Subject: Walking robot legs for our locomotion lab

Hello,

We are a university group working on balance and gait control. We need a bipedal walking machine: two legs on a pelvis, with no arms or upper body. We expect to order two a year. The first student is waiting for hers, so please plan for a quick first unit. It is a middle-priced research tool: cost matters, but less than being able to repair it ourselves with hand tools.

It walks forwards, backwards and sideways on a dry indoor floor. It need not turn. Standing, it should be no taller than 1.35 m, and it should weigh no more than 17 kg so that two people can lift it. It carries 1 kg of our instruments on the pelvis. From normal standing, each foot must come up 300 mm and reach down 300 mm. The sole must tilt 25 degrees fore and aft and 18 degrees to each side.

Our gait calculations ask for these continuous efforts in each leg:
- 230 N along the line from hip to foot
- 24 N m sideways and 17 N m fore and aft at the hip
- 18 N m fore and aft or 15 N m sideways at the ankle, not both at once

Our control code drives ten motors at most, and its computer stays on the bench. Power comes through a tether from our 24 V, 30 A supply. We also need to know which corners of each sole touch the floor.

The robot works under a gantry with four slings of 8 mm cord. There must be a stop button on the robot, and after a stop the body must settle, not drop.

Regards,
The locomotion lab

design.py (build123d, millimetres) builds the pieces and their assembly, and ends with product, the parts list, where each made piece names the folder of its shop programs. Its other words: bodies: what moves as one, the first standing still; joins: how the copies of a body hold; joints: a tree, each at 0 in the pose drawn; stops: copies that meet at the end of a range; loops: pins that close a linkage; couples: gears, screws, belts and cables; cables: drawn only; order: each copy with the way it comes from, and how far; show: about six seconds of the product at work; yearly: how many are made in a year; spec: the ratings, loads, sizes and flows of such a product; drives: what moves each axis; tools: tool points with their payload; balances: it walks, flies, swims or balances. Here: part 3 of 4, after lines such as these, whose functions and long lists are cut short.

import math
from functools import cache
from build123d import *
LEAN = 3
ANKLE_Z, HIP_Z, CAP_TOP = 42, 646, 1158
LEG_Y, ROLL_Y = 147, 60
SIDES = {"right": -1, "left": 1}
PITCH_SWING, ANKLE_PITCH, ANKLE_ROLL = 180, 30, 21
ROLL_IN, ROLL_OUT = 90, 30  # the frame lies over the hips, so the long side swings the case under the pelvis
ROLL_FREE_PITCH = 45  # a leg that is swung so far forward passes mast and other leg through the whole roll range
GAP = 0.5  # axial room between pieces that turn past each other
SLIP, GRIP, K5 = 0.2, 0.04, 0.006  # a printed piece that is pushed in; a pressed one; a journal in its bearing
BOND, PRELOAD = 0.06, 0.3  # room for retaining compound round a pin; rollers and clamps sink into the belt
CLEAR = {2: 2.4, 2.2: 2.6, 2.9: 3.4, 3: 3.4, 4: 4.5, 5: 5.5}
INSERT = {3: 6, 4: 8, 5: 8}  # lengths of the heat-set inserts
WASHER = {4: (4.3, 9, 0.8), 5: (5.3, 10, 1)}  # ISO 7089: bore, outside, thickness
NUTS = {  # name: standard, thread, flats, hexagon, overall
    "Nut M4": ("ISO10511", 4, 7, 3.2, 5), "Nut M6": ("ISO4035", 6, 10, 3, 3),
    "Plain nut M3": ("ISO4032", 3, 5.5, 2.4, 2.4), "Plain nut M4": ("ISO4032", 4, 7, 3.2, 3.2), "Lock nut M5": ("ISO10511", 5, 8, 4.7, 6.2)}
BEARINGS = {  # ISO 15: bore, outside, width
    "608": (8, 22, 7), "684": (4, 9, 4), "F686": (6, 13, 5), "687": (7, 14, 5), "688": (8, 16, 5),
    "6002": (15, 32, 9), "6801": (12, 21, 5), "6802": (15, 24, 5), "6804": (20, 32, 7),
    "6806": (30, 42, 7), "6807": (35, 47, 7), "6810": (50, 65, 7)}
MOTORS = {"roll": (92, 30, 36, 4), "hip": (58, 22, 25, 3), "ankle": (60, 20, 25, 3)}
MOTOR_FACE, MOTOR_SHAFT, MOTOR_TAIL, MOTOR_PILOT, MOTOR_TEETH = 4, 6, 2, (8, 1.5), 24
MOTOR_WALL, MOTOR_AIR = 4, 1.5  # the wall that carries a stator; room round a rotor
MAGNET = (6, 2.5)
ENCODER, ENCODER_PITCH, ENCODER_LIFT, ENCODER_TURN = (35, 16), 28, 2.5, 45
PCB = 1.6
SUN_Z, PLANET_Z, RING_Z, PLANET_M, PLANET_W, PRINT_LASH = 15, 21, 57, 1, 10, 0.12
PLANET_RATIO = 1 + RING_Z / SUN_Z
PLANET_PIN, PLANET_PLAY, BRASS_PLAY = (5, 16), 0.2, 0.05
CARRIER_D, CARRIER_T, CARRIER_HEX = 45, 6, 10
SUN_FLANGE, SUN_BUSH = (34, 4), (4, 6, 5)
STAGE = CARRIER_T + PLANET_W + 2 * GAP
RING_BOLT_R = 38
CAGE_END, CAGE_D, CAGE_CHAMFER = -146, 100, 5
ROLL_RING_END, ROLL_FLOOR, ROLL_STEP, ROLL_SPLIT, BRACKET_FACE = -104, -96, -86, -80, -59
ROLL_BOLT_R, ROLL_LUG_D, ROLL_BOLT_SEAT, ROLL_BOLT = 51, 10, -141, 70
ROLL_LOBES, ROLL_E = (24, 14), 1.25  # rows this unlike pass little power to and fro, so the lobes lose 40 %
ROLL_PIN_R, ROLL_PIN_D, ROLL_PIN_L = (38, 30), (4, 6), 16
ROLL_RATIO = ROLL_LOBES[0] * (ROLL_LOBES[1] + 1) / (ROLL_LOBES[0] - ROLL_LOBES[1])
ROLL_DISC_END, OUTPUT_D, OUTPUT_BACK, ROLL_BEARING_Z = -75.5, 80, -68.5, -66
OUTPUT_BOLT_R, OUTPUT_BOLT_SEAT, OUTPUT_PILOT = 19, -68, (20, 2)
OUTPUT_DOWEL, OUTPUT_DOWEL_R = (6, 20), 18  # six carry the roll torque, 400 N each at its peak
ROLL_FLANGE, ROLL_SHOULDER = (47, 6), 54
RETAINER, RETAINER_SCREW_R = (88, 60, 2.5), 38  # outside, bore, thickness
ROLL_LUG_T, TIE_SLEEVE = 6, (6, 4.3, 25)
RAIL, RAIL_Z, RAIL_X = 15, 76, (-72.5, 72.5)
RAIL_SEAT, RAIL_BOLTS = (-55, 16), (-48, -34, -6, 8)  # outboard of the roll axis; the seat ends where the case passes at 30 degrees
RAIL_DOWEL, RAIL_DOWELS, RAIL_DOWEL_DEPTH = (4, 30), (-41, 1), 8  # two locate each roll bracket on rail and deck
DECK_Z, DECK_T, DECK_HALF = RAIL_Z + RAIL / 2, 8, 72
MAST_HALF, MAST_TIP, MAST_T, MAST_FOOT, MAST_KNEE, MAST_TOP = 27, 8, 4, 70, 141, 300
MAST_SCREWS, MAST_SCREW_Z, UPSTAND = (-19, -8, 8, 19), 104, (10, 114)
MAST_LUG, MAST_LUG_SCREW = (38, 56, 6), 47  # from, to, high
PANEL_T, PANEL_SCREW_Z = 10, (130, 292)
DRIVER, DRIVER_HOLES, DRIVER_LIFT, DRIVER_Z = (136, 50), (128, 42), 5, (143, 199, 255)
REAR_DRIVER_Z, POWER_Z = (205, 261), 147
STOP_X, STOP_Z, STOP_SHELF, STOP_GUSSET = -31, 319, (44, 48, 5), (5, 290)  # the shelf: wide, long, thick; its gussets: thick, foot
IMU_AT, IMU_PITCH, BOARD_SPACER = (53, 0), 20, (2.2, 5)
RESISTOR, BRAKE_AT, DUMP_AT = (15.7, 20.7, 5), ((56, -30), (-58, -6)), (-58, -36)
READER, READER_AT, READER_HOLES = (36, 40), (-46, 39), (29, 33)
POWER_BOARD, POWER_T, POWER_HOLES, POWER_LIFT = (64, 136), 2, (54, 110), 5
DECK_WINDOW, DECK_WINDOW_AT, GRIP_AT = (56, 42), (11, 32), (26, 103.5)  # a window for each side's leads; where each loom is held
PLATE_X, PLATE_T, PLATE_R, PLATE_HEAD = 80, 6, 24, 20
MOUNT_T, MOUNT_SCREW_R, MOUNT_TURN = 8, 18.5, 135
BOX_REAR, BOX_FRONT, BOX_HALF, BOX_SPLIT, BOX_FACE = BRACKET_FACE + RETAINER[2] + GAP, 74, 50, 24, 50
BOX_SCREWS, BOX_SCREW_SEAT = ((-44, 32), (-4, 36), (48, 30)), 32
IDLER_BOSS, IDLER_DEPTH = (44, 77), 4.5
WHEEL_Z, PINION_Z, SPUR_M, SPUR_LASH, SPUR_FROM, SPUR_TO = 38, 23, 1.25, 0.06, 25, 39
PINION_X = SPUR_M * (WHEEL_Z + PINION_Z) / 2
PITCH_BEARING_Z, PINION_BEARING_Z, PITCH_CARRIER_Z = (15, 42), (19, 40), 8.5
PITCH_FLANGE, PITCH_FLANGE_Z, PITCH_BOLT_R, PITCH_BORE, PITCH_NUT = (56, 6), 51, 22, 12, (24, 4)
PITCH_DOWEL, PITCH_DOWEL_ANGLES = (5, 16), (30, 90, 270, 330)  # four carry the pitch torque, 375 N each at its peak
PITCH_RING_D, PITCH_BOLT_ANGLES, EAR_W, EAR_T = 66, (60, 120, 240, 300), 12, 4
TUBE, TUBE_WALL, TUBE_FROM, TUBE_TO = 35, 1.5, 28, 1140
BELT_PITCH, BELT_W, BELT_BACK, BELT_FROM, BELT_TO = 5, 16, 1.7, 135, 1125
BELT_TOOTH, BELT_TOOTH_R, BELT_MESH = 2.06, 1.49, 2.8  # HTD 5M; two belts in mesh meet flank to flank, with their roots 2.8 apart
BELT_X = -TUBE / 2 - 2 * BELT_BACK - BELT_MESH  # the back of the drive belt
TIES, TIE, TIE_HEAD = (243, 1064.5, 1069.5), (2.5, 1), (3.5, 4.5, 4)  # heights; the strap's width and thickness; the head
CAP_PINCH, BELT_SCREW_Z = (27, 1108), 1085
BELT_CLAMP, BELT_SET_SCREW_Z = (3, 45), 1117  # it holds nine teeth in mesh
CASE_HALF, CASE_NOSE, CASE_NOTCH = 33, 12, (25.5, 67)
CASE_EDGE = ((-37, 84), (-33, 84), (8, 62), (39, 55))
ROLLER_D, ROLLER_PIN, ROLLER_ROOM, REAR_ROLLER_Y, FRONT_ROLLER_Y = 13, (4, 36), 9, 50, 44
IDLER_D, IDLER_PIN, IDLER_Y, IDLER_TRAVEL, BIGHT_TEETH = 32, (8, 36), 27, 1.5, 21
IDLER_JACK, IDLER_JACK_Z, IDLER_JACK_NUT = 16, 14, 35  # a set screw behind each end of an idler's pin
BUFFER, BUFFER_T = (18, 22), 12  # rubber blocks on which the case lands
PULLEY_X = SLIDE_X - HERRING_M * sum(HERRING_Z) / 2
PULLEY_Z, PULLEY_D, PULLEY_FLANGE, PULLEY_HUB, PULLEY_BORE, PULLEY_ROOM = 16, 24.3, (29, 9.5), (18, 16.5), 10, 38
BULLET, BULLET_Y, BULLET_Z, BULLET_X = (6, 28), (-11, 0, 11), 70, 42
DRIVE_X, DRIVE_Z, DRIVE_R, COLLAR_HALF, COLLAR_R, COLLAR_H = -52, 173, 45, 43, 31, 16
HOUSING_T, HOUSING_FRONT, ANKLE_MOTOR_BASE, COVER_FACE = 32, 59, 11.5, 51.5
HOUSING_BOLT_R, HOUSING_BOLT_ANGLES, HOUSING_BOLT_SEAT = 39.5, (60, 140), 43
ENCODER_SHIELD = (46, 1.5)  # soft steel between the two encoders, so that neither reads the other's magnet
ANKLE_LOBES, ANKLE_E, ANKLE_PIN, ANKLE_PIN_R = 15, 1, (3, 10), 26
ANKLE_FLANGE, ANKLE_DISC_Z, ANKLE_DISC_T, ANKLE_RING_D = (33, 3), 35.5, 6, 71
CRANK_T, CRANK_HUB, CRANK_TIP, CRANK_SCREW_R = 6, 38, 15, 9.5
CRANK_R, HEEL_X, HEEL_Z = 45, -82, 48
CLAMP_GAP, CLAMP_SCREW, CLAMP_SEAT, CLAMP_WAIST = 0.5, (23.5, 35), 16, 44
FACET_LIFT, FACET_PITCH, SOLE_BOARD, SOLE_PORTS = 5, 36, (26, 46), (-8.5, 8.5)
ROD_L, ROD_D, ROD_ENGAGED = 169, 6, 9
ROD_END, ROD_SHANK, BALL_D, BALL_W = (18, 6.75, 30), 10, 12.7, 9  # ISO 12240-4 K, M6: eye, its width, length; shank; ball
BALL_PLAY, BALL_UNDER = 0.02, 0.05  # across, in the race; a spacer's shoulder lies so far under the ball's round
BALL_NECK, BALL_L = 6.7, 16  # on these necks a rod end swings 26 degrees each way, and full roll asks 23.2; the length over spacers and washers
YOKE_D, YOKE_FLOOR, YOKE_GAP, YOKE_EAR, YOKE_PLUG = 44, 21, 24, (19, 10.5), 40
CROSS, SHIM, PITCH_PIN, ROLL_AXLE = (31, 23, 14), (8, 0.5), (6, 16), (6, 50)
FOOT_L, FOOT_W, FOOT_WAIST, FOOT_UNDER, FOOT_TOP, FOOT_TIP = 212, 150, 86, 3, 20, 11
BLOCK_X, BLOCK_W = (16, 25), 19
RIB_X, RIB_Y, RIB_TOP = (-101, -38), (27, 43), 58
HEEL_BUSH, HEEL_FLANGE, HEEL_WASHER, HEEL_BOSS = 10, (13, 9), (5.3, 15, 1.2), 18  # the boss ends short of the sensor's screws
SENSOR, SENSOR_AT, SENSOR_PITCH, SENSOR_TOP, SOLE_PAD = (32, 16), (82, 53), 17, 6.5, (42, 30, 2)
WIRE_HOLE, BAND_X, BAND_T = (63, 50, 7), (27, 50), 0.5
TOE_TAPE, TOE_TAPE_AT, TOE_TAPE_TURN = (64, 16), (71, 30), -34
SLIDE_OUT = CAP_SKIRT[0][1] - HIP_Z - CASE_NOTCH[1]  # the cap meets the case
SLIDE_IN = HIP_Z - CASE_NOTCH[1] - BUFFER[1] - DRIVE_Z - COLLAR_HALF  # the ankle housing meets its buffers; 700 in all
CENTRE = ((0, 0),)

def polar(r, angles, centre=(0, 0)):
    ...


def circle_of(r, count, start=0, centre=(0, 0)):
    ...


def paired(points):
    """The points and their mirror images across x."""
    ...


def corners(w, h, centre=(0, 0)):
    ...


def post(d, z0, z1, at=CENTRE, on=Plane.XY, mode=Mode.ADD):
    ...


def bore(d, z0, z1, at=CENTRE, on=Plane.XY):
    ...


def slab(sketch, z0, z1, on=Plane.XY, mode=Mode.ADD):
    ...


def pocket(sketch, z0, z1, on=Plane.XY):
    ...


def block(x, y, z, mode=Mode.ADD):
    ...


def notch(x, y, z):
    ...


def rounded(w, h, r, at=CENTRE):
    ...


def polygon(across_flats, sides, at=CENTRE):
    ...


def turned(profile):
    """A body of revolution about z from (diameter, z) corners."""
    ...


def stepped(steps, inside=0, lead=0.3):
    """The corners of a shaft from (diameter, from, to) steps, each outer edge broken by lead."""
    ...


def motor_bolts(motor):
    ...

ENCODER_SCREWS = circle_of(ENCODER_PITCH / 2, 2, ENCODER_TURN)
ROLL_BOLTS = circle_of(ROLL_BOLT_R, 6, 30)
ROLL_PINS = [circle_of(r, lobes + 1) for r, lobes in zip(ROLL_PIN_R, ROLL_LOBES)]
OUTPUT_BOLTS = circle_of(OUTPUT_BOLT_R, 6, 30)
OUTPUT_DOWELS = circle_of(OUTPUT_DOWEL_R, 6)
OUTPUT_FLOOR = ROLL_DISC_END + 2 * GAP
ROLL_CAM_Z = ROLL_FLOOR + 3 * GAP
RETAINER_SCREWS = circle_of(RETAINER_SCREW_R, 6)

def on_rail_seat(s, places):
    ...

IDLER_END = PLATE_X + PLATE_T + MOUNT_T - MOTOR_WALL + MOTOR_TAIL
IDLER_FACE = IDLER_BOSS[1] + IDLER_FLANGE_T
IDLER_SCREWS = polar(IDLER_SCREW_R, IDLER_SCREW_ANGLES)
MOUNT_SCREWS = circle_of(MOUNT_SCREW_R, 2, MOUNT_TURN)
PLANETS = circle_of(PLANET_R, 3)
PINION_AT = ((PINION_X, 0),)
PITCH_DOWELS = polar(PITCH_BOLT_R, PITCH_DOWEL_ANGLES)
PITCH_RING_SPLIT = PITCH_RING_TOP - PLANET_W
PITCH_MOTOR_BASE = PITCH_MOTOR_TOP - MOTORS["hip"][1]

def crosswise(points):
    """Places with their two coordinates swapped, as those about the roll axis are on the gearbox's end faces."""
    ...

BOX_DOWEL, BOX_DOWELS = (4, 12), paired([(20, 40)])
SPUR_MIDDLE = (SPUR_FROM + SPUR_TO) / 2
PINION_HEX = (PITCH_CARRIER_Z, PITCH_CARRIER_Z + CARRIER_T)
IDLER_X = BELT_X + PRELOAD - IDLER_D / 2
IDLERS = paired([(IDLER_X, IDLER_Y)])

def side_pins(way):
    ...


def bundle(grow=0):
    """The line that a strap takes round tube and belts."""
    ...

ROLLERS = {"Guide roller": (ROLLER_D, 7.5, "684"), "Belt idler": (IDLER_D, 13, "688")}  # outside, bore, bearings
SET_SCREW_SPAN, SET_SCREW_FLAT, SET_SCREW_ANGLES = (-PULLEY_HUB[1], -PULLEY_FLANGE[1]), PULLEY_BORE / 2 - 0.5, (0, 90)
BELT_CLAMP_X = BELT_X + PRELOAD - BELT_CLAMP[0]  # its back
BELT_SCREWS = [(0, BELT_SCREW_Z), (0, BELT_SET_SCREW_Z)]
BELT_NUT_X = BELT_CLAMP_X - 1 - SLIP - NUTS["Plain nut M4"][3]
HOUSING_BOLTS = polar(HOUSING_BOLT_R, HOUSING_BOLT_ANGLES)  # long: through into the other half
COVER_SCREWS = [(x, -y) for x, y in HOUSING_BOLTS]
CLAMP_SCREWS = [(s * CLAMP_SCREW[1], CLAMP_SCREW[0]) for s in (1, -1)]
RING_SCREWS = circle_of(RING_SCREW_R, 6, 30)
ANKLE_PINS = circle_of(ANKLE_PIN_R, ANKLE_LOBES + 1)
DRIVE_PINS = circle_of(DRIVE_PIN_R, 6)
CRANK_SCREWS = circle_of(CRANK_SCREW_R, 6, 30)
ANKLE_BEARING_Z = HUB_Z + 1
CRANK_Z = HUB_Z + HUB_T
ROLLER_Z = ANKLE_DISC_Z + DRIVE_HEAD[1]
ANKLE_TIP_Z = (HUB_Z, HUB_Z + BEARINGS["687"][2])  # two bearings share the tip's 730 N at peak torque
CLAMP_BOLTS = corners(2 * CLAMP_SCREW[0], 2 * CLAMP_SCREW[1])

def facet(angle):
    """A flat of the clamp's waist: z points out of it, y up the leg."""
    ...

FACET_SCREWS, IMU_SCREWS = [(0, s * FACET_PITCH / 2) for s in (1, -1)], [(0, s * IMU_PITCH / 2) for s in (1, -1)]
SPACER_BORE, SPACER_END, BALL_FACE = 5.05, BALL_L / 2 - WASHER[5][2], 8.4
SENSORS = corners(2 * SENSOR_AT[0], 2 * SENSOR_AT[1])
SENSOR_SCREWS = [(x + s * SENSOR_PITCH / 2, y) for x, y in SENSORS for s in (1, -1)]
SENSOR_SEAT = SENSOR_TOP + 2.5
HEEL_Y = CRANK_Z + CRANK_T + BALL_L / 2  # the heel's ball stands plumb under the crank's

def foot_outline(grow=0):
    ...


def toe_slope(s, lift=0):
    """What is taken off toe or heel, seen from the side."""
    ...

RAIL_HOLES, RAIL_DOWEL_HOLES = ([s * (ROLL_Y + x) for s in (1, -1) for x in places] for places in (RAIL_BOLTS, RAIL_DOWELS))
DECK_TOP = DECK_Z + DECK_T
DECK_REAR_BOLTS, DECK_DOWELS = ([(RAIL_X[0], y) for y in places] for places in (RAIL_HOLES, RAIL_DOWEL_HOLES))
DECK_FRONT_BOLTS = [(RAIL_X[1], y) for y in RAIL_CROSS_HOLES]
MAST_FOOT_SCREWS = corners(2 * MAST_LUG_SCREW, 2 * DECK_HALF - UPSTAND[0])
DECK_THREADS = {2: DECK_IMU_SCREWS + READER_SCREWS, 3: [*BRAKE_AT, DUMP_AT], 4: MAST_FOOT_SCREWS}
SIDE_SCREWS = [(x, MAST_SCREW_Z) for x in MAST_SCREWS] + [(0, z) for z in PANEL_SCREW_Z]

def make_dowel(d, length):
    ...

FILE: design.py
def make_encoder():
    """Magnetic encoder board; z = 0 is the wall that its posts stand on, and the chip faces the magnet."""
    ears = circle_of(ENCODER_PITCH / 2, 2)
    with BuildPart() as p:
        slab(rounded(*ENCODER, 3), ENCODER_LIFT, ENCODER_LIFT + PCB)
        block((-2.5, 2.5), (-2.2, 2.2), (ENCODER_LIFT - 1, ENCODER_LIFT))
        block((-4, 4), (ENCODER[1] / 2 - 3, ENCODER[1] / 2), (ENCODER_LIFT - 2.2, ENCODER_LIFT))  # socket
        bore(CLEAR[2.2], 0, ENCODER_LIFT + PCB, ears)
    return p.part


def make_imu():
    with BuildPart() as p:
        slab(rounded(15, IMU_PITCH + 6, 2), ENCODER_LIFT, ENCODER_LIFT + PCB)
        block((-6, -2), (-2, 2), (ENCODER_LIFT + PCB, ENCODER_LIFT + PCB + 1))
        block((2, 6), (-4, 4), (ENCODER_LIFT + PCB, ENCODER_LIFT + PCB + 4))  # socket
        bore(CLEAR[2.2], 0, ENCODER_LIFT + PCB, IMU_SCREWS)
    return p.part


READER_PORT = (ENCODER_LIFT + PCB + 6, 14)  # the height of its sockets; from its middle to each row


def make_sensor_reader():
    """A microcontroller board with a row of keyed sockets along two edges."""
    face, (top, row) = ENCODER_LIFT + PCB, READER_PORT
    with BuildPart() as p:
        slab(rounded(*READER, 2), ENCODER_LIFT, face)
        slab(rounded(8, 8, 0.5), face, face + 1.2)
        slab(rounded(5, 26, 0.5, [(-row, 0), (row, 0)]), face, top)
        bore(CLEAR[2.2], 0, face, corners(*READER_HOLES))
    return p.part


DRIVER_FACE = DRIVER_LIFT + PCB
DRIVER_PORTS = {"motor": (36, -19, 11), "encoder": (30, 19, 6), "supply": (0, -19, 11), "bus": (0, 19, 6)}  # x, y, height; a motor and an encoder port to each side; the supply block also has the resistor's terminals


def make_motor_controller():
    """Two channels: terminals below, encoder sockets above, capacitors and transistors between."""
    with BuildPart() as p:
        slab(rounded(*DRIVER, 2), DRIVER_LIFT, DRIVER_FACE)
        post(6, 0, DRIVER_LIFT, corners(*DRIVER_HOLES))
        for (x, y, high), w in zip(DRIVER_PORTS.values(), (24, 16, 16, 10)):
            for at in {x, -x}:
                block((at - w / 2, at + w / 2), (y - 5, y + 5), (DRIVER_FACE, DRIVER_FACE + high))
        post(8, DRIVER_FACE, DRIVER_FACE + 11, [(s * x, -7) for s in (1, -1) for x in (20, 31, 42, 53)])
        slab(rounded(10, 10, 0.5, [(x, 5) for x in (-36, 0, 36)]), DRIVER_FACE, DRIVER_FACE + 1.4)
        bore(CLEAR[3], 0, DRIVER_FACE, corners(*DRIVER_HOLES))
    return p.part


def make_brake_resistor():
    with BuildPart() as p:
        slab(rounded(*RESISTOR[:2], 0.5, [(0, -2)]), 0, RESISTOR[2])
        bore(3.6, 0, RESISTOR[2])
    return p.part


def make_stop_button():
    """Mushroom head, M22 neck and contact block; z = 0 is the shelf's face."""
    with BuildPart() as p:
        turned([(0, -32), (20, -32), (20, -12), (22, -12), (22, 0), (28, 0), (28, 5), (16, 5), (16, 12), (30, 12), (30, 17), (22, 21), (0, 22)])
    return p.part


def make_lock_nut(outside, m, high):
    with BuildPart() as p:
        post(outside, 0, high)
        bore(m, 0, high)
        with PolarLocations(outside / 2, 4), Locations((0, 0, high / 2)):
            Box(3, 4, high, mode=Mode.SUBTRACT)
    return p.part


def make_shaft_nut():
    """Its raised face bears on the inner ring only."""
    across_flats, high = PITCH_NUT
    with BuildPart() as p:
        slab(polygon(across_flats, 6), 0, high - GAP)
        post(across_flats - 0.6, 0, high)
        bore(BEARINGS["6804"][0], 0, high)
    return p.part


def make_pull_dowel():
    """The tapped end stands outward, so that a screw can draw it."""
    with BuildPart() as p:
        add(make_dowel(*PITCH_PIN))
        bore(4, PITCH_PIN[1] - 6, PITCH_PIN[1])
    return p.part


SET_SCREW_Z = -(PULLEY_HUB[1] + PULLEY_FLANGE[1]) / 2


def make_drive_pulley():
    """HTD 5M, 16 teeth, two flanges."""
    flange, edge = PULLEY_FLANGE
    with BuildPart() as p:
        post(PULLEY_D, -edge, edge)
        bore(3.2, -edge, edge, circle_of(PULLEY_D / 2 - 0.6, PULLEY_Z))
        for s in (1, -1):
            post(flange, s * (edge - 1), s * edge)
        post(PULLEY_HUB[0], -PULLEY_HUB[1], -edge)
        bore(PULLEY_BORE + 0.02, -PULLEY_HUB[1], edge)
        for a in SET_SCREW_ANGLES:
            bore(4, 0, PULLEY_HUB[0], [(0, SET_SCREW_Z)], Plane.YZ.rotated((0, 0, a)))
    return p.part


def make_leg_tube():
    with BuildPart() as p:
        slab(polygon(TUBE, 8), TUBE_FROM, TUBE_TO)
        pocket(polygon(TUBE - 2 * TUBE_WALL, 8), TUBE_FROM, TUBE_TO)
    return p.part


def belt_run(back, way, first):
    """A straight length of belt with its back at x and its teeth toward way."""
    teeth = int((BELT_TO - BELT_FROM) / BELT_PITCH) - 1
    x = back + way * (BELT_BACK + BELT_TOOTH - BELT_TOOTH_R)
    with BuildSketch() as s:
        with Locations((back + way * BELT_BACK / 2, (BELT_FROM + BELT_TO) / 2)):
            Rectangle(BELT_BACK, BELT_TO - BELT_FROM)
        with Locations(*[(x, BELT_FROM + first + k * BELT_PITCH) for k in range(teeth)]):
            Circle(BELT_TOOTH_R)
    with BuildPart() as p:
        slab(s.sketch, -BELT_W / 2, BELT_W / 2, Plane.XZ)
    return p.part


def make_fixed_belt():
    return belt_run(-TUBE / 2, -1, BELT_PITCH / 2)


def make_drive_belt():
    return belt_run(BELT_X, 1, BELT_PITCH)


def make_drive_belt_loop():
    """The bight of the drive belt, from idler to idler round the pulley."""
    (x, y), pulley = IDLERS[0], PULLEY_D / 2
    reach, between = math.hypot(x - PULLEY_X, y), IDLER_D / 2 + BELT_BACK + pulley
    a = math.degrees(math.atan2(y, x - PULLEY_X) + math.acos(between / reach))  # where the belt leaves the pulley
    with BuildSketch() as band:
        with BuildLine():
            ends = []
            for on_pulley, on_idler in ((pulley, IDLER_D / 2 + BELT_BACK), (pulley + BELT_BACK, IDLER_D / 2)):
                wrap = polar(on_pulley, (a, 180, -a), (PULLEY_X, 0))
                ThreePointArc(*wrap)
                for s, start in ((1, wrap[0]), (-1, wrap[2])):
                    arc = [(u, s * v) for u, v in polar(on_idler, (a - 180, a / 2 - 105, -30), (x, y))]
                    Line(start, arc[0])
                    ThreePointArc(*arc)
                    ends.append(arc[2])
            Line(ends[0], ends[2])
            Line(ends[1], ends[3])
        make_face()
    with BuildPart() as p:
        slab(band.sketch, -BELT_W / 2, BELT_W / 2)
    return p.part


def make_cable_tie():
    """Straps the belts to the tube; its head lies on the drive belt's back."""
    (wide, thick), (high, across, long) = TIE, TIE_HEAD
    with BuildPart() as p:
        slab(bundle(thick), -wide / 2, wide / 2)
        block((BELT_X - high, BELT_X), (-across / 2, across / 2), (-long / 2, long / 2))
        pocket(bundle(), -long, long)
    return p.part


def make_phase_plug():
    """3.5 bullet plug and socket in their sleeves."""
    with BuildPart() as p:
        turned(stepped([(BULLET[0] - BOND, 0, BULLET[1] / 2 + 3), (BULLET[0] - 1, BULLET[1] / 2 + 3, BULLET[1])]))
    return p.part


def make_loom_socket():
    with BuildPart() as p:
        slab(rounded(14, FACET_PITCH + 8, 3), 0, PCB)
        slab(rounded(14, 26, 4), PCB, 11)
        bore(CLEAR[3], 0, PCB, FACET_SCREWS)
    return p.part


CORD_GRIP = (11, 16)  # the loom's diameter; from the base to its middle


def make_cord_grip():
    """A self-adhesive base and a ratchet strap round the loom."""
    d, reach = CORD_GRIP
    with BuildPart() as p:
        slab(rounded(19, 19, 2), 0, 2)
        block((-2.5, 2.5), (-3, 3), (2, reach))
        post(d + 3, -3, 3, [(0, reach)], Plane.XZ)
        bore(d + SLIP, -3, 3, [(0, reach)], Plane.XZ)
    return p.part


def make_rod_end():
    """The eye, with its shank along +z and its ball's axis along y."""
    d, width, length = ROD_END
    with BuildPart() as p:
        post(d, -width / 2, width / 2, on=Plane.XZ)
        turned([(0, d / 2 - 1), (width - 0.5, d / 2 - 1), (ROD_SHANK, d / 2 + 6), (ROD_SHANK, length), (0, length)])
        Sphere((BALL_D + BALL_PLAY) / 2, mode=Mode.SUBTRACT)
        bore(ROD_D, length - ROD_ENGAGED - 3, length)
    return p.part


def make_rod_end_ball():
    with BuildPart() as p:
        Sphere(BALL_D / 2)
        post(2 * BALL_D, -BALL_W / 2, BALL_W / 2, mode=Mode.INTERSECT)
        bore(ROD_D, -BALL_W / 2, BALL_W / 2)
    return p.part


SENSOR_HOLES = circle_of(SENSOR_PITCH / 2, 2)


def make_sole_sensor():
    with BuildPart() as p:
        slab(rounded(*SENSOR, 3), SOLE_PAD[2], SENSOR_TOP)
        bore(2, SOLE_PAD[2], SENSOR_TOP, SENSOR_HOLES)
    return p.part


def make_foot_band():
    """Cloth tape round the foot's waist."""
    with BuildPart() as p:
        block(BAND_X, (-FOOT_WAIST / 2 - BAND_T, FOOT_WAIST / 2 + BAND_T), (FOOT_UNDER - BAND_T, FOOT_TOP + BAND_T))
        notch(BAND_X, (-FOOT_WAIST / 2, FOOT_WAIST / 2), (FOOT_UNDER, FOOT_TOP))
    return p.part


def toe_skin(thick):
    """The front of the foot, grown by thick."""
    with BuildPart() as p:
        slab(foot_outline(thick), FOOT_UNDER - thick, FOOT_TOP + thick)
        pocket(toe_slope(1, thick), -FOOT_W, FOOT_W, Plane.XZ)
    return p.part


def make_toe_tape(s):
    """Cloth tape round the neck of the outer toe."""
    with BuildPart() as p:
        slab(Pos(TOE_TAPE_AT[0], s * TOE_TAPE_AT[1]) * Rot(0, 0, s * TOE_TAPE_TURN) * rounded(*TOE_TAPE, 1), 0, 2 * FOOT_TOP)
        add(toe_skin(BAND_T), mode=Mode.INTERSECT)
        add(toe_skin(0), mode=Mode.SUBTRACT)
        notch((0, BAND_X[1]), (-FOOT_W, FOOT_W), (0, 2 * FOOT_TOP))
    return p.part


# ======================================================================== putting it together
PLACES, BODIES, JOINS, JOINTS, COUPLES, LOOPS, STOPS, DRIVES, ORDER = {}, {"pelvis": []}, [], [], [], [], [], [], []
STANDARD = {}  # name: entry in "pieces"
UP, DOWN = (0, 0, 1), (0, 0, -1)
UPRIGHT = Pos(0, 0, ANKLE_Z) * Rot(0, LEAN, 0)
PELVIS = UPRIGHT * Pos(0, 0, HIP_Z)
FLIP = Rot(180, 0, 0)


def outboard(s):
    """Turns z toward the side s."""
    return Rot(-90 * s, 0, 0)


def spots(z, at=CENTRE, way=1, on=Plane.XY):
    """Places at height z of a plane; their own z points along way."""
    return [on.location * Pos(x, y, z) * (Location() if way > 0 else FLIP) for x, y in at]


def point(frame, *at):
    return [round(v, 3) for v in (frame * Pos(*at)).position]


def heading(frame, way=UP):
    return [round(v, 6) for v in ((frame * Pos(*way)).position - frame.position).normalized()]

# Screws that go into metal, the set screws and the shaft nuts are set with threadlocker; gears, pins and lobes run in grease.
# "glue" on a pin, a ring, a hexagon or a hub is retaining compound, on metal and nylon only; on the yoke, the fixed belt, a magnet or a pad it is epoxy.
class Bench:
    """A group of pieces that is built aside, in a frame of its own."""

    def __init__(self, name, frame):
        self.name, self.frame, self.steps = name, frame, []

    def place(self, piece, body, places):
        names = []
        for place in places:
            PLACES.setdefault(piece, []).append(self.frame * place)
            names.append(f"{piece}-{len(PLACES[piece])}")
        BODIES.setdefault(body, []).extend(names)
        return names

    def step(self, names, way, travel, place=Location()):
        self.steps.append({"put": names, "from": heading(self.frame * place, way), "travel": travel} if self.steps else {"put": names})

    def tuck(self, name, body, place, *moves):
        """A nut that goes round a corner into its pocket; the moves lead from its place outward."""
        STANDARD[name] = {"bought": "{} M{}".format(*NUTS[name])}
        turn = Location((0, 0, 0), self.frame.orientation)
        self.steps.append({"put": self.place(name, body, [place]), "path": [point(turn, *move) for move in moves]})

    def many(self, piece, body, places, way=UP, travel=60, **joins):
        """Copies that come in together, along way of their own frame; press=, glue=, clamp= name what they join."""
        names = self.place(piece, body, places)
        self.step(names, way, travel, places[0])
        for kind, other in joins.items():
            JOINS.extend([name, other, kind] for name in names)
        return names

    def one(self, piece, body, place=Location(), way=UP, travel=60, **joins):
        return self.many(piece, body, [place], way, travel, **joins)[0]

    def take(self, group, way=UP, travel=80):
        ORDER.append({"group": group.name, "steps": group.steps})
        self.step(["@" + group.name], way, travel, self.frame.inverse() * group.frame)

    def standard(self, name, bought, body, places, travel, **joins):
        STANDARD[name] = {"bought": bought}
        return self.many(name, body, places, UP, travel, **joins)

    def screws(self, m, length, body, places, kind="ISO4762", sunk=0, washer=False):
        size = f"{m}x{length}" if kind == "TAPPING" else f"M{m}x{length}"
        if washer:
            self.standard(f"Washer M{m}", f"ISO7089 M{m}", body, places, sunk + 20)
            places = [place * Pos(0, 0, WASHER[m][2]) for place in places]
        return self.standard(f"{SCREW_NAMES[kind]} {size}", f"{kind} {size}", body, places, length + sunk + 8)

    def inserts(self, m, body, places, host):
        return self.standard(f"Insert M{m}", f"INSERT M{m}x{INSERT[m]}", body, places, INSERT[m] + 4, press=host)

    def dowels(self, size, body, places, host=None, sunk=0):
        return self.standard("Dowel {}x{}".format(*size), "ISO2338 {}x{}".format(*size), body, places, size[1] + sunk + 4, **{"press": host} if host else {})

    def ring_pins(self, size, body, places, host):
        """The teeth of a cycloid's ring."""
        names, (d, length) = self.dowels(size, body, places, host), size
        STANDARD[f"Dowel {d}x{length}"] = {"bought": f"hardened dowel pin ISO 8734 {d}x{length}", "material": "bearing steel 100Cr6", "finish": "steel",
                                           "grams": round(0.0062 * d * d * length, 1)}
        return names

    def nuts(self, name, body, places, washer=False, travel=18):
        if washer:
            m = NUTS[name][1]
            self.standard(f"Washer M{m}", f"ISO7089 M{m}", body, places, travel)
            places = [place * Pos(0, 0, WASHER[m][2]) for place in places]
        return self.standard(name, "{} M{}".format(*NUTS[name]), body, places, travel)

    def bearing(self, size, place, inner_body, outer_body, shaft=None, housing=None, way=UP, travel=15, bonded=()):
        """Both rings, standing on z = 0 of place; bonded names those that are slid on with retaining compound."""
        rings = []
        for ring, body, other, share in (("inner", inner_body, shaft, 0.35), ("outer", outer_body, housing, 0.65)):
            name = f"Bearing {size} {ring}"
            STANDARD[name] = {"bought": "BEARING " + size} if size not in THIN_BEARINGS else {
                "bought": "ball bearing {}-2RS {}x{}x{}".format(size, *BEARINGS[size]), "material": "bearing steel 100Cr6",
                "finish": "steel" if ring == "inner" else "blackened steel", "grams": round(share * THIN_BEARINGS[size])}
            rings += self.place(name, body, [place])
            if other:
                JOINS.append([rings[-1], other, "glue" if ring in bonded else "press"])
        self.step(rings, way, travel, place)
        return rings


SCREW_NAMES = {"ISO4762": "Cap screw", "ISO7380": "Button screw", "ISO10642": "Countersunk screw", "ISO4026": "Set screw", "TAPPING": "Tapping screw"}
THIN_BEARINGS = {"F686": 3, "687": 3, "6806": 24, "6807": 29, "6810": 52}  # grams


def press(a, b):
    JOINS.append([a, b, "press"])


def hinge(name, on, frame, swing=None, moves=None, **more):
    JOINTS.append({"name": name, "type": "hinge", "on": on, "moves": moves or name, "at": point(frame, 0, 0, 0), "axis": heading(frame), **more} | ({"range": swing} if swing else {}))


def couple(follows, drive, ratio, follower, driver, **more):
    COUPLES.append({"follows": follows, "drive": drive, "ratio": ratio, "between": [follower, driver], **more})


def outrunner(name, motor, frame, fixed, output, output_place, turn=0):
    """A motor with its encoder's magnet and the piece that is screwed to its rotor; frame is the stator's face."""
    bench, rotor_body, spin = Bench(name + " motor", frame), name + " rotor", Rot(0, 0, turn)
    _, length, _, m = MOTORS[motor]
    pair = bench.place(motor.capitalize() + " stator", fixed, [Location()]) + bench.place(motor.capitalize() + " rotor", rotor_body, [spin])
    bench.step(pair, UP, 0)
    STANDARD["Encoder magnet"] = {"bought": "MAGNET {}x{}".format(*MAGNET)}
    bench.one("Encoder magnet", rotor_body, Pos(0, 0, -MOTOR_TAIL - MAGNET[1]), DOWN, 10, glue=pair[1])
    driven = bench.one(output, rotor_body, spin * output_place, UP, 10)
    flange = {"roll": ROLL_FLANGE, "hip": SUN_FLANGE, "ankle": ANKLE_FLANGE}[motor][1]
    bench.screws(m, (flange + MOTOR_FACE) // 2 * 2, rotor_body, [spin * at for at in spots(length + flange, motor_bolts(motor))], "ISO10642")
    hinge(rotor_body, fixed, frame * Pos(0, 0, length / 2))
    return bench, pair, driven


def encoder(bench, body, wall):
    """An encoder on the face wall, whose z points away from the magnet's shaft."""
    bench.one("Encoder", body, wall * Rot(0, 0, ENCODER_TURN), UP, 12)
    bench.screws(2.2, 6.5, body, [wall * at for at in spots(ENCODER_LIFT + PCB, ENCODER_SCREWS)], "TAPPING")


def fix_stator(bench, motor, body, base):
    """Screws and encoder behind the stator whose face is base."""
    wall = base * Pos(0, 0, -MOTOR_WALL) * Rot(180, 0, -2 * ENCODER_TURN)
    bench.screws(MOTORS[motor][3], 8, body, [wall * at for at in spots(0, motor_bolts(motor))], "ISO7380")
    encoder(bench, body, wall)


def planets(bench, name, carrier_body, ring, low, way, piece="Planet gear"):
    """Three planets on the pins of a carrier; low is the place of the stage's axis at their underside."""
    gears = []
    for k, (x, y) in enumerate(PLANETS, 1):
        body, place = f"{name} planet {k}", low * Pos(x, y, 0)
        gears += bench.place(piece, body, [place])
        hinge(body, carrier_body, bench.frame * place * Pos(0, 0, PLANET_W / 2))
        couple(body, carrier_body, -RING_Z / PLANET_Z, gears[-1], ring)
    bench.step(gears, way, 50, low)
    return gears


def hip_gearbox(side, frame):
    hip, case, pinion_body, carrier_body = (f"{side} {n}" for n in ("hip", "case", "pitch pinion", "pitch carrier"))
    axis = Pos(PINION_X, 0, 0)
    lid = Bench(side + " gearbox lid", frame)
    shell = lid.one("Gearbox lid", hip)
    outer = lid.bearing("6806", Pos(0, 0, PITCH_BEARING_Z[1]), case, hip, housing=shell)[0]
    tip = lid.bearing("6801", axis * Pos(0, 0, PINION_BEARING_Z[1]), pinion_body, hip, housing=shell, way=DOWN, travel=25)[0]
    flange = Bench(side + " pitch shaft", frame)
    shaft = flange.one("Pitch shaft", case)
    flange.dowels(PITCH_DOWEL, case, spots(PITCH_FLANGE_Z, PITCH_DOWELS), shaft)
    lid.take(flange, UP, 60)
    press(shaft, outer)
    wheel = lid.one("Pitch wheel", case, way=DOWN, travel=35, press=shaft)
    lid.one("Pitch spacer", case, way=DOWN, travel=20)
    pinion = lid.one("Pitch pinion", pinion_body, axis, DOWN, 30, press=tip)
    lid.one("Sun bush", pinion_body, axis * Pos(0, 0, PINION_HEX[0]), DOWN, 10, press=pinion)

    box = Bench(side + " gearbox", frame)
    body = box.one("Hip gearbox", hip)
    box.inserts(4, hip, spots(BOX_SPLIT, paired(BOX_SCREWS)), body)
    box.inserts(3, hip, spots(-BOX_SPLIT, polar(RING_BOLT_R, PITCH_BOLT_ANGLES, PINION_AT[0]), -1), body)
    box.inserts(5, hip, spots(BRACKET_FACE, crosswise(OUTPUT_BOLTS), -1, Plane.YZ), body)
    box.inserts(3, hip, spots(IDLER_BOSS[1], crosswise(IDLER_SCREWS), 1, Plane.YZ), body)
    box.dowels(OUTPUT_DOWEL, hip, spots(BRACKET_FACE + OUTPUT_DOWEL[1] / 2, crosswise(OUTPUT_DOWELS), -1, Plane.YZ), body)
    box.dowels(BOX_DOWEL, hip, spots(BOX_SPLIT - BOX_DOWEL[1] / 2, BOX_DOWELS), body)
    box.bearing("6804", Pos(0, 0, PITCH_BEARING_Z[0]), case, hip, shaft, body, DOWN, 50)
    box.bearing("6802", axis * Pos(0, 0, PINION_BEARING_Z[0]), pinion_body, hip, pinion, body)
    box.take(lid, UP, 30)
    box.screws(4, 16, hip, spots(BOX_SCREW_SEAT, paired(BOX_SCREWS)))
    box.one("Shaft nut", case, Pos(0, 0, PITCH_BEARING_Z[0] - PITCH_NUT[1]), DOWN, 45)

    last = Bench(side + " pitch carrier", frame * axis)
    carrier = last.one("Planet carrier", pinion_body, Pos(0, 0, PITCH_CARRIER_Z), glue=pinion)
    last.dowels(PLANET_PIN, pinion_body, spots(PITCH_CARRIER_Z + CARRIER_T - PLANET_PIN[1], PLANETS), carrier)
    box.take(last, DOWN)
    steel_ring = box.one("Output ring", hip, axis, DOWN, 40)
    second = planets(box, side + " pitch second", pinion_body, steel_ring, axis * Pos(0, 0, PITCH_RING_SPLIT), DOWN, "Output planet")
    ring = box.one("Pitch ring", hip, axis, DOWN, 40)
    first = Bench(side + " sun carrier", frame * axis * Pos(0, 0, PITCH_CARRIER_Z - STAGE))
    plate = first.one("Planet carrier", carrier_body)
    first.dowels(PLANET_PIN, carrier_body, spots(CARRIER_T - PLANET_PIN[1], PLANETS), plate)
    second_sun = first.one("Second sun", carrier_body, travel=15, glue=plate)
    box.take(first, DOWN)
    gears = planets(box, side + " pitch first", carrier_body, ring, axis * Pos(0, 0, PITCH_RING_SPLIT - STAGE), DOWN)
    base = axis * Pos(0, 0, PITCH_MOTOR_BASE)
    motor, pair, sun = outrunner(side + " pitch", "hip", frame * base, hip, "Sun gear", Pos(0, 0, MOTORS["hip"][1]))
    motor.one("Pitch motor cup", hip, Pos(0, 0, -PITCH_MOTOR_BASE), DOWN, 30)
    fix_stator(motor, "hip", hip, Location())
    box.take(motor, DOWN, 40)
    box.screws(3, 20, hip, spots(-BOX_SPLIT - EAR_T - 10, polar(RING_BOLT_R, PITCH_BOLT_ANGLES, PINION_AT[0]), -1))

    hinge(side + " hip pitch", hip, frame * Pos(0, 0, SPUR_MIDDLE), [-PITCH_SWING, PITCH_SWING], case)
    hinge(pinion_body, hip, frame * axis * Pos(0, 0, SPUR_MIDDLE))
    hinge(carrier_body, hip, frame * axis * Pos(0, 0, PITCH_CARRIER_Z))
    couple(pinion_body, side + " hip pitch", -WHEEL_Z / PINION_Z, pinion, wheel)
    couple(carrier_body, pinion_body, PLANET_RATIO, second_sun, second[0])
    couple(side + " pitch rotor", carrier_body, PLANET_RATIO, sun, gears[0])
    DRIVES.append({"joint": side + " hip pitch", "by": pair, "rated": 17, "peak": 33, "speed": 1030})  # 1.3 N m/A at 15 and 30 A, less 15 % in the gears; 24 V
    return box


def hip(side, s):
    """A gearbox between its roll drive and its idler plate."""
    axis = PELVIS * Pos(0, s * ROLL_Y, 0)
    frame, swung, rotor, disc_body = axis * Plane.YZ.location, side + " hip", side + " roll rotor", side + " roll disc"
    box = hip_gearbox(side, axis * outboard(s))
    bench = Bench(side + " hip", frame)
    bench.take(box)

    head = Bench(side + " roll bracket", frame)
    bracket = head.one(side.capitalize() + " roll bracket", "pelvis")
    head.inserts(4, "pelvis", spots(ROLL_SPLIT, ROLL_BOLTS, -1), bracket)
    head.inserts(4, "pelvis", spots(RAIL_Z - RAIL / 2, on_rail_seat(s, RAIL_BOLTS), 1, Plane.ZX), bracket)
    head.inserts(3, "pelvis", spots(BRACKET_FACE, RETAINER_SCREWS), bracket)
    head.dowels(RAIL_DOWEL, "pelvis", spots(RAIL_Z - RAIL / 2 - RAIL_DOWEL_DEPTH, on_rail_seat(s, RAIL_DOWELS), 1, Plane.ZX), bracket)
    main = head.bearing("6810", Pos(0, 0, ROLL_BEARING_Z), swung, "pelvis", housing=bracket)[0]
    head.one("Bearing retainer", "pelvis", travel=10)
    head.screws(3, 8, "pelvis", spots(BRACKET_FACE + RETAINER[2], RETAINER_SCREWS), "ISO10642")
    output = head.one("Roll output", swung, way=DOWN, travel=30, glue=main)
    output_pins = head.ring_pins((ROLL_PIN_D[1], ROLL_PIN_L), swung, spots(ROLL_STEP + GAP + ROLL_PIN_L, ROLL_PINS[1], -1), output)
    head.bearing("608", Pos(0, 0, OUTPUT_FLOOR), rotor, swung, housing=output, way=DOWN, travel=20, bonded=["outer"])
    bench.take(head, DOWN, 15)
    bench.screws(5, 20, swung, spots(OUTPUT_BOLT_SEAT, OUTPUT_BOLTS, -1), washer=True)

    # Ring and disc go onto the motor one by one and in sight; the unit is then slid into the output ring, turning it until the lobes enter.
    base = CAGE_END + MOTOR_WALL
    motor, pair, shaft = outrunner(side + " roll", "roll", frame * Pos(0, 0, base), "pelvis", "Roll eccentric", Pos(0, 0, -base))
    motor.one("Roll cage", "pelvis", Pos(0, 0, -base), DOWN, 45)
    fix_stator(motor, "roll", "pelvis", Location())
    fixed = Bench(side + " roll ring", frame)
    ring = fixed.one("Roll ring", "pelvis")
    fixed_pins = fixed.ring_pins((ROLL_PIN_D[0], ROLL_PIN_L), "pelvis", spots(ROLL_STEP - ROLL_PIN_L, ROLL_PINS[0]), ring)
    fixed.bearing("6804", Pos(0, 0, ROLL_FLOOR - BEARINGS["6804"][2]), rotor, "pelvis", shaft, ring, travel=30, bonded=["inner"])
    motor.take(fixed, UP, 45)
    cam = Bench(side + " roll disc", frame * Pos(ROLL_E, 0, 0))
    disc = cam.one("Roll disc", disc_body)
    for z in (ROLL_CAM_Z, ROLL_CAM_Z + BEARINGS["6002"][2]):
        cam.bearing("6002", Pos(0, 0, z), rotor, disc_body, shaft, disc, UP, 25, bonded=["inner", "outer"])
    motor.take(cam, UP, 35)
    bench.take(motor, DOWN, 25)
    for x, y in ROLL_BOLTS:
        bench.one("Tie sleeve", "pelvis", Pos(x, y, ROLL_BOLT_SEAT + ROLL_LUG_T), (x, y, 0), 8)
    bench.screws(4, ROLL_BOLT, "pelvis", spots(ROLL_BOLT_SEAT, ROLL_BOLTS, -1))

    idler = bench.one("Idler shaft", swung, travel=15)
    bench.screws(3, 8, swung, spots(IDLER_FACE, IDLER_SCREWS), "ISO10642")
    bench.one("Encoder magnet", swung, Pos(0, 0, IDLER_END), travel=10, glue=idler)
    front = Bench(side + " idler plate", frame)
    plate = front.one(side.capitalize() + " idler plate", "pelvis")
    front.bearing("6802", Pos(0, 0, PLATE_X), swung, "pelvis", idler, plate, DOWN)
    front.one("Encoder mount", "pelvis", travel=10)
    front.screws(4, 14, "pelvis", spots(PLATE_X + PLATE_T + MOUNT_T, MOUNT_SCREWS))
    encoder(front, "pelvis", Pos(0, 0, PLATE_X + PLATE_T + MOUNT_T))
    bench.take(front, UP, 25)

    # An upright leg would meet the mast 10 degrees out and the other foot 12 degrees in, so the controller gives it 8 each way; the rest opens as the leg swings forward.
    hinge(side + " hip roll", "pelvis", frame, sorted((-s * ROLL_IN, s * ROLL_OUT)), swung, after={side + " hip pitch": -s * ROLL_FREE_PITCH})
    hinge(disc_body, rotor, frame * Pos(ROLL_E, 0, ROLL_STEP))
    couple(rotor, side + " hip roll", ROLL_RATIO, disc, output_pins[0])
    couple(disc_body, rotor, -(ROLL_LOBES[0] + 1) / ROLL_LOBES[0], disc, fixed_pins[0])
    DRIVES.append({"joint": side + " hip roll", "by": pair, "rated": 24, "peak": 43, "speed": 630})  # 2.1 N m/A at 20 and 36 A, less 42 % in the reducer; 24 V
    return bench


MAST_BACK = Rot(0, 180, 0)
POWER_PLACE = MAST_BACK * Pos(0, POWER_Z, PANEL_T / 2 + POWER_LIFT) * Rot(0, 0, -90)  # on the mast panel, outlets down


def pelvis(bench):
    rear, front = (Pos(x, 0, RAIL_Z) for x in RAIL_X)
    bench.one("Pelvis rail", "pelvis", rear, UP, 30)
    bench.one("Pelvis rail", "pelvis", front * Rot(0, 90, 0), (-1, 0, 0), 25)
    bolts = [(y, RAIL_Z) for y in RAIL_HOLES]
    bench.screws(4, 30, "pelvis", spots(PLATE_X + PLATE_T, bolts, 1, Plane.YZ))
    bench.nuts("Nut M4", "pelvis", spots(RAIL_X[1] - RAIL / 2, bolts, -1, Plane.YZ), washer=True)

    top = Bench("deck", PELVIS)
    top.one("Pelvis deck", "pelvis")
    top.many("Board spacer", "pelvis", spots(DECK_TOP, DECK_THREADS[2]), UP, 10)
    top.one("IMU", "pelvis", Pos(*IMU_AT, DECK_TOP), UP, 20)
    top.one("Sensor reader", "pelvis", Pos(*READER_AT, DECK_TOP), UP, 20)
    top.screws(2, 8, "pelvis", spots(DECK_TOP + ENCODER_LIFT + PCB, DECK_THREADS[2]))
    top.many("Brake resistor", "pelvis", spots(DECK_TOP, BRAKE_AT), UP, 20)
    top.one("Dump resistor", "pelvis", Pos(*DUMP_AT, DECK_TOP), UP, 20)
    top.screws(3, 10, "pelvis", spots(DECK_TOP + RESISTOR[2], DECK_THREADS[3]))
    for side, s in SIDES.items():
        turn = Rot(0, 0, 90 + 90 * s)
        stand = Bench(side + " mast foot", PELVIS * turn)
        upstand = stand.one("Mast foot", "pelvis")
        stand.inserts(3, "pelvis", spots(DECK_HALF, SIDE_SCREWS[:len(MAST_SCREWS)], 1, Plane.XZ), upstand)
        stand.one("Cord grip", "pelvis", spots(DECK_HALF - UPSTAND[0], [(-s * GRIP_AT[0], GRIP_AT[1])], -1, Plane.XZ)[0], UP, 8, glue=upstand)
        top.take(stand, UP, 30)
    top.screws(4, 14, "pelvis", spots(DECK_TOP + MAST_LUG[2], MAST_FOOT_SCREWS), washer=True)
    bench.take(top, UP, 45)
    bench.screws(4, 35, "pelvis", spots(DECK_TOP, DECK_REAR_BOLTS))  # their heads bear on metal; the end one takes 610 N at peak roll torque
    bench.screws(4, 30, "pelvis", spots(DECK_TOP, DECK_FRONT_BOLTS))
    bench.nuts("Nut M4", "pelvis", spots(RAIL_Z - RAIL / 2, DECK_FRONT_BOLTS, -1), washer=True, travel=8)

    mast = Bench("mast", PELVIS * Plane.YZ.location)
    panel = mast.one("Mast panel", "pelvis")
    for s in (1, -1):
        mast.inserts(3, "pelvis", spots(s * DECK_HALF, [(z, 0) for z in PANEL_SCREW_Z], s, Plane.YZ), panel)
    shelf = spots(STOP_Z, [(STOP_X, 0)], 1, Plane.ZX)[0]
    mast.one("Stop button", "pelvis", shelf, UP, 40)
    mast.one("Stop button nut", "pelvis", shelf * Pos(0, 0, -STOP_SHELF[2] - 4), DOWN, 35)
    for face, heights in ((Location(), DRIVER_Z), (MAST_BACK, REAR_DRIVER_Z)):
        mast.many("Motor controller", "pelvis", [face * Pos(0, z, PANEL_T / 2) for z in heights], UP, 20)
        holes = [at for z in heights for at in corners(*DRIVER_HOLES, (0, z))]
        mast.screws(2.9, 13, "pelvis", [face * at for at in spots(PANEL_T / 2 + DRIVER_FACE, holes)], "TAPPING")
    mast.one("Power board", "pelvis", POWER_PLACE, UP, 30)
    mast.screws(2.9, 9.5, "pelvis", [POWER_PLACE * at for at in spots(POWER_T, corners(*POWER_HOLES))], "TAPPING")
    bench.take(mast, UP, 30)
    for s in (1, -1):
        face = Plane.XZ.location * Pos(0, 0, s * DECK_HALF) * Rot(0, 90 - 90 * s, 0)
        bench.one("Mast side", "pelvis", face, UP, 20)
        bench.screws(3, 10, "pelvis", [face * at for at in spots(MAST_T, SIDE_SCREWS)], "ISO7380")


def ankle_drive(name, leg, frame, turn):
    """A motor and its 15 : 1 cycloid in one half of the ankle housing; the crank stands turned by turn."""
    crank_body, rotor, disc_body = name + " crank", name + " rotor", name + " disc"
    out, spin = Rot(0, 0, turn), -ANKLE_LOBES * turn
    bench = Bench(name + " drive", frame)
    housing = bench.one("Ankle housing", leg)
    bench.inserts(4, leg, spots(0, COVER_SCREWS, -1), housing)
    bench.inserts(4, leg, spots(HOUSING_T, COVER_SCREWS), housing)
    bench.inserts(4, leg, spots(HOUSING_FRONT, CLAMP_SCREWS, 1, Plane.YZ), housing)
    base = Pos(0, 0, ANKLE_MOTOR_BASE)
    motor, pair, shaft = outrunner(name, "ankle", frame * base, leg, "Ankle eccentric", base.inverse(), spin)
    bench.take(motor, UP, 35)
    fix_stator(bench, "ankle", leg, base)

    # Ring, disc and cover go on one by one, each in sight.
    fixed = Bench(name + " ring", frame)
    ring = fixed.one("Ankle ring", leg)
    fixed.inserts(3, leg, spots(ANKLE_BEARING_Z, RING_SCREWS), ring)
    fixed.ring_pins(ANKLE_PIN, leg, spots(ANKLE_BEARING_Z - ANKLE_PIN[1], ANKLE_PINS), ring)
    bench.take(fixed, UP, 25)
    cam = Bench(name + " disc", frame * Pos(*polar(ANKLE_E, [spin])[0], 0) * out)
    disc = cam.one("Ankle disc", disc_body)
    cam.bearing("6801", Pos(0, 0, ANKLE_DISC_Z), rotor, disc_body, shaft, disc, DOWN, bonded=["inner", "outer"])
    bench.take(cam, UP, 25)
    cover = Bench(name + " cover", frame)
    shell = cover.one("Ankle cover", leg)
    main = cover.bearing("6807", Pos(0, 0, ANKLE_BEARING_Z), crank_body, leg, housing=shell, way=DOWN, travel=25)[0]
    hub = cover.one("Ankle hub", crank_body, out, DOWN, 25, press=main)
    rollers = []
    for k, at in enumerate(spots(0, DRIVE_PINS), 1):  # each pin takes its roller first, and shuts it in against the hub
        pin = Bench(f"{name} drive pin {k}", frame * out * at)
        pin.one("Drive pin", crank_body, glue=hub)
        rollers.append(pin.one("Drive roller", crank_body, Pos(0, 0, ROLLER_Z), UP, 20))
        cover.take(pin, DOWN, 20)
    for z in ANKLE_TIP_Z[::-1]:
        cover.bearing("687", Pos(0, 0, z), rotor, crank_body, shaft, hub, DOWN, 25, bonded=["inner"])
    bench.take(cover, UP, 25)
    bench.screws(3, 10, leg, spots(COVER_FACE - 3.5, RING_SCREWS))
    bench.screws(4, 20, leg, spots(HOUSING_BOLT_SEAT, COVER_SCREWS))
    bench.one("Ankle crank", crank_body, out, UP, 10)
    bench.screws(3, 12, crank_body, [out * at for at in spots(CRANK_Z + CRANK_T, CRANK_SCREWS)], "ISO10642")

    hinge(crank_body, leg, frame * Pos(0, 0, ANKLE_BEARING_Z + 3))
    hinge(disc_body, rotor, cam.frame * Pos(0, 0, ANKLE_DISC_Z + 3))
    couple(rotor, crank_body, -ANKLE_LOBES, disc, rollers[0])
    couple(disc_body, crank_body, ANKLE_LOBES + 1, disc, rollers[0])  # against the eccentric; it turns with the hub's pins
    return bench, housing, pair


CRANK_PIN = Pos(-CRANK_R, 0, CRANK_Z + CRANK_T + BALL_L / 2)


def crank_turn(frame, heel):
    """The angle at which a crank stands when its rod reaches the heel pin."""
    x, y, z = (frame.inverse() * heel).position
    flat = math.sqrt(ROD_L ** 2 - (CRANK_PIN.position.Z - z) ** 2)
    reach = math.hypot(x, y)
    opening = math.degrees(math.acos((reach ** 2 + CRANK_R ** 2 - flat ** 2) / (2 * reach * CRANK_R)))
    return math.degrees(math.atan2(-y, -x)) + math.copysign(opening, y)


def ankle_rod(name, foot, pin, heel):
    """The rod between a crank's pin and the heel's, with its two rod ends."""
    body, along = name + " rod", (pin.position - heel.position).normalized()
    frame = Plane(origin=heel.position, z_dir=along, x_dir=Vector(0, 1, 0).cross(along)).location
    bench, start = Bench(body, frame), ROD_END[2] - ROD_ENGAGED
    bench.one("Ankle rod", body, Pos(0, 0, start))
    for end, ball, ball_body in ((Location(), heel, foot), (Pos(0, 0, ROD_L) * Rot(0, 180, 0), pin, name + " crank")):
        bench.nuts("Nut M6", body, [end * Pos(0, 0, ROD_END[2] + NUTS["Nut M6"][3]) * FLIP])
        bench.step(bench.place("Rod end", body, [end]) + bench.place("Rod end ball", ball_body, [frame.inverse() * ball]), DOWN, 15, end)
        for turn in (Location(), FLIP):
            bench.one("Ball spacer", ball_body, frame.inverse() * ball * turn, UP, 10)
    JOINTS.append({"name": body, "type": "ball", "on": name + " crank", "moves": body, "at": point(pin, 0, 0, 0), "axis": heading(pin)})
    LOOPS.append({"type": "ball", "between": [body, foot], "at": point(heel, 0, 0, 0), "axis": heading(heel)})
    return bench


def foot(side, frame):
    body, cross_body = side + " foot", side + " cross"
    bench = Bench(body, frame)
    plate = bench.one("Foot", body)
    sensors = bench.many("Sole sensor", body, spots(0, SENSORS), DOWN, 10)
    bench.screws(2, 6, body, spots(SENSOR_SEAT, SENSOR_SCREWS))
    pads = bench.many("Sole pad", body, spots(0, SENSORS), DOWN, 10)
    JOINS.extend([pad, sensor, "glue"] for pad, sensor in zip(pads, sensors))
    for piece in ("Foot band", side.capitalize() + " toe tape"):
        band = bench.place(piece, body, [Location()])
        bench.steps.append({"put": band, "in_place": "wound"})
        JOINS.append([band[0], plate, "glue"])
    rings = []
    for s in (1, -1):
        bench.one("Heel bush", body, Pos(HEEL_X, 0, HEEL_Z) * outboard(s), UP, 25)
        rings.append(bench.bearing("F686", spots(s * BLOCK_X[0], [(0, ANKLE_Z)], s, Plane.YZ)[0], cross_body, body, housing=plate, way=DOWN, travel=8)[0])
    cross = bench.one("Ankle cross", cross_body, Pos(0, 0, ANKLE_Z), UP, 30)
    bench.many("Shim", cross_body, [at for s in (1, -1) for at in spots(s * CROSS[0] / 2, [(0, ANKLE_Z)], s, Plane.YZ)], (0, 1, 0), 25)
    axle = bench.dowels(ROLL_AXLE, cross_body, spots(-ROLL_AXLE[1] / 2, [(0, ANKLE_Z)], 1, Plane.YZ), cross)[0]
    for ring in rings:
        press(ring, axle)
    hinge(side + " ankle roll", cross_body, frame * Pos(0, 0, ANKLE_Z) * Plane.YZ.location, [-ANKLE_ROLL, ANKLE_ROLL], body)
    return bench, cross


def leg(side, s):
    body, cross_body, foot_body = side + " leg", side + " cross", side + " foot"
    frame, ground = UPRIGHT * Pos(0, s * LEG_Y, 0), Pos(0, s * LEG_Y, 0)
    bench, waist = Bench(body, frame), Pos(0, 0, DRIVE_Z)
    tube = bench.one("Leg tube", body)
    fixed_belt = bench.one("Fixed belt", body, way=(-1, 0, 0), travel=10, glue=tube)
    belt = bench.one("Drive belt", body, way=(-1, 0, 0), travel=10)

    drives, rods, pairs, halves = Bench(side + " ankle drives", frame), [], [], []
    for t in (s, -s):
        name = f"{side} ankle {'outer' if t == s else 'inner'}"
        local = Pos(DRIVE_X, 0, DRIVE_Z) * outboard(t)
        heel = ground * Pos(HEEL_X, t * HEEL_Y, HEEL_Z) * outboard(t)
        turn = crank_turn(frame * local, heel)
        drive, housing, pair = ankle_drive(name, body, frame * local, turn)
        drives.take(drive, UP, 15)
        if t == s:
            drives.one("Encoder shield", body, local * Pos(0, 0, -ENCODER_SHIELD[1] / 2), DOWN, 10)
        rods.append((name, frame * local * Rot(0, 0, turn) * CRANK_PIN, heel))
        pairs.append(pair)
        halves.append((local, housing))
    for local, _ in halves:
        drives.screws(4, 50, body, [local * at for at in spots(HOUSING_BOLT_SEAT, HOUSING_BOLTS)])
    bench.take(drives, (-1, 0, 0), 40)
    bench.one("Ankle clamp", body, waist, (1, 0, 0), 25, clamp=tube)
    bench.screws(4, 16, body, [waist * at for at in spots(CLAMP_SEAT, CLAMP_BOLTS, 1, Plane.YZ)])
    for piece, angle in (("Sole board", -45 * s), ("Loom socket", 45 * s)):
        face = waist * facet(angle).location * Pos(0, 0, FACET_LIFT)
        bench.one(piece, body, face, UP, 20)
        bench.screws(2.9, 9.5, body, [face * at for at in spots(PCB, FACET_SCREWS)], "TAPPING")
    bench.one("IMU", body, waist * facet(0).location, UP, 20)
    bench.screws(2.2, 6.5, body, [waist * facet(0).location * at for at in spots(ENCODER_LIFT + PCB, IMU_SCREWS)], "TAPPING")

    fork = Bench(side + " yoke", frame)
    yoke = fork.one("Ankle yoke", body, glue=tube)
    rings = [fork.bearing("F686", spots(t * YOKE_GAP / 2, CENTRE, t, Plane.XZ)[0], cross_body, body, housing=yoke, way=DOWN, travel=8)[0] for t in (1, -1)]
    bench.take(fork, DOWN, 50)
    sole, cross = foot(side, ground)
    bench.take(sole, DOWN, 40)
    for t, ring in zip((1, -1), rings):
        bench.one("Shim", cross_body, spots(t * CROSS[1] / 2, CENTRE, t, Plane.XZ)[0], (1, 0, 0), 20)
        press(ring, bench.one("Pull dowel", cross_body, spots(t * ROLL_AXLE[0] / 2, CENTRE, t, Plane.XZ)[0], UP, 20, glue=cross))
    for name, pin, heel in rods:
        rod = ankle_rod(name, foot_body, pin, heel)
        bench.take(rod, tuple(heading(rod.frame.inverse() * heel)), 20)
        for ball, ball_body, length in ((pin, name + " crank", BALL_L + CRANK_T), (heel, foot_body, 60)):
            bench.one("Washer M5", ball_body, frame.inverse() * ball * Pos(0, 0, -BALL_L / 2), (-1, 0, 0), 20)
            bench.screws(5, length, ball_body, [frame.inverse() * ball * Pos(0, 0, SPACER_END)], washer=True)
        behind = frame.inverse() * heel * Pos(0, 0, RIB_Y[0] - HEEL_Y) * FLIP
        bench.one("Heel washer", foot_body, behind, UP, 12)
        bench.nuts("Lock nut M5", foot_body, [behind * Pos(0, 0, HEEL_WASHER[2])])

    JOINTS.append({"name": side + " slide", "type": "slide", "on": side + " case", "moves": body, "at": point(frame, 0, 0, HIP_Z), "axis": heading(frame, DOWN), "range": [-SLIDE_IN, SLIDE_OUT]})
    hinge(side + " ankle pitch", body, frame * outboard(1), [LEAN - ANKLE_PITCH, LEAN + ANKLE_PITCH], cross_body)
    # 0.43 N m/A at each crank, at 15 and 30 A, less 20 %, through levers of 82 and 67 against 45.
    DRIVES.append({"joint": side + " ankle pitch", "by": pairs[0], "with": side + " ankle roll", "rated": 18, "peak": 37, "speed": 1700})
    DRIVES.append({"joint": side + " ankle roll", "by": pairs[1], "with": side + " ankle pitch", "rated": 15, "peak": 30, "speed": 2150})
    return bench, tube, belt, halves[0][1]

def crown(top, side, s, tube):
    """The cap goes on last, and clamps the drive belt's free end."""
    body, frame = side + " leg", UPRIGHT * Pos(0, s * LEG_Y, 0)
    bench, local, across = Bench(side + " cap", frame), top.frame.inverse() * frame, Rot(0, 0, 30)
    cap = bench.one("Top cap", body, clamp=tube)
    for place in spots(BELT_NUT_X, BELT_SCREWS, 1, Plane.YZ):
        bench.tuck("Plain nut M4", body, place * across, (-BELT_NUT_X, 0, 0), (0, 0, -60))
    bench.nuts("Nut M4", body, [spots(-9, [CAP_PINCH[::-1]], -1, Plane.ZX)[0] * across])
    top.take(bench, UP, 80)
    top.screws(4, 25, body, [local * at for at in spots(8, [CAP_PINCH[::-1]], 1, Plane.ZX)])
    top.one("Belt clamp", body, local * Plane.YZ.location * Pos(0, (BELT_SCREW_Z + BELT_SET_SCREW_Z) / 2, BELT_CLAMP_X), (0, -1, 0), 60)
    for at, length, kind in zip(BELT_SCREWS, (16, 10), ("ISO4762", "ISO4026")):
        top.screws(4, length, body, [local * spots(BELT_CLAMP_X - length, [at], -1, Plane.YZ)[0]], kind)
    for tie in top.place("Cable tie", body, [local * Pos(0, 0, z) for z in TIES]):
        top.steps.append({"put": [tie], "in_place": "tied"})
        JOINS.append([tie, tube, "tie"])
    return cap


def roller_unit(piece, body, case, frame):
    """A roller with a bearing in each end; its axis is z of frame."""
    bench, size = Bench(body, frame), ROLLERS[piece][2]
    shell = bench.one(piece, body)
    rings = [bench.bearing(size, spots(way * (BELT_W / 2 - BEARINGS[size][2]), way=way)[0], case, body, housing=shell, travel=8)[0] for way in (1, -1)]
    hinge(body, case, frame)
    return bench, shell, rings


def side_rollers(bench, side, way, half=None):
    """Their pins are driven in from the rear."""
    for k, at in enumerate(side_pins(way), 1):
        place = spots(0, [at], 1, Plane.YZ)[0]
        unit, _, rings = roller_unit("Guide roller", f"{side} {'outer' if way > 0 else 'inner'} roller {k}", side + " case", bench.frame * place)
        bench.take(unit, (0, -way, 0), 35)
        pin = bench.dowels(ROLLER_PIN, side + " case", [place * Pos(0, 0, ROLLER_PIN[1] / 2) * FLIP], half, sunk=20)[0]
        for ring in rings:
            press(ring, pin)


def idler_jacks(way, out):
    """Places on the axes of one half's tensioning screws, so far out from the middle; z points outward."""
    return [Plane(origin=(IDLER_X, s * out, way * IDLER_JACK_Z), x_dir=(0, 0, way), z_dir=(0, s, 0)).location for s in (1, -1)]


def jack_nuts(bench, case, way):
    STANDARD["Plain nut M4"] = {"bought": "ISO4032 M4"}
    bench.many("Plain nut M4", case, idler_jacks(way, IDLER_JACK_NUT), (-1, 0, 0), 25)


def buffer(bench, case, half, s, way):
    """A buffer in the notch that looks toward the foot."""
    place = Pos(CASE_EDGE[0][0] + BUFFER[0] / 2, s * (CASE_NOTCH[1] + BUFFER[1] / 2), way * (CASE_NOTCH[0] - BUFFER_T / 2) - BUFFER_T / 2)
    return bench.one("Buffer", case, place, (0, s, 0), 25, glue=half)
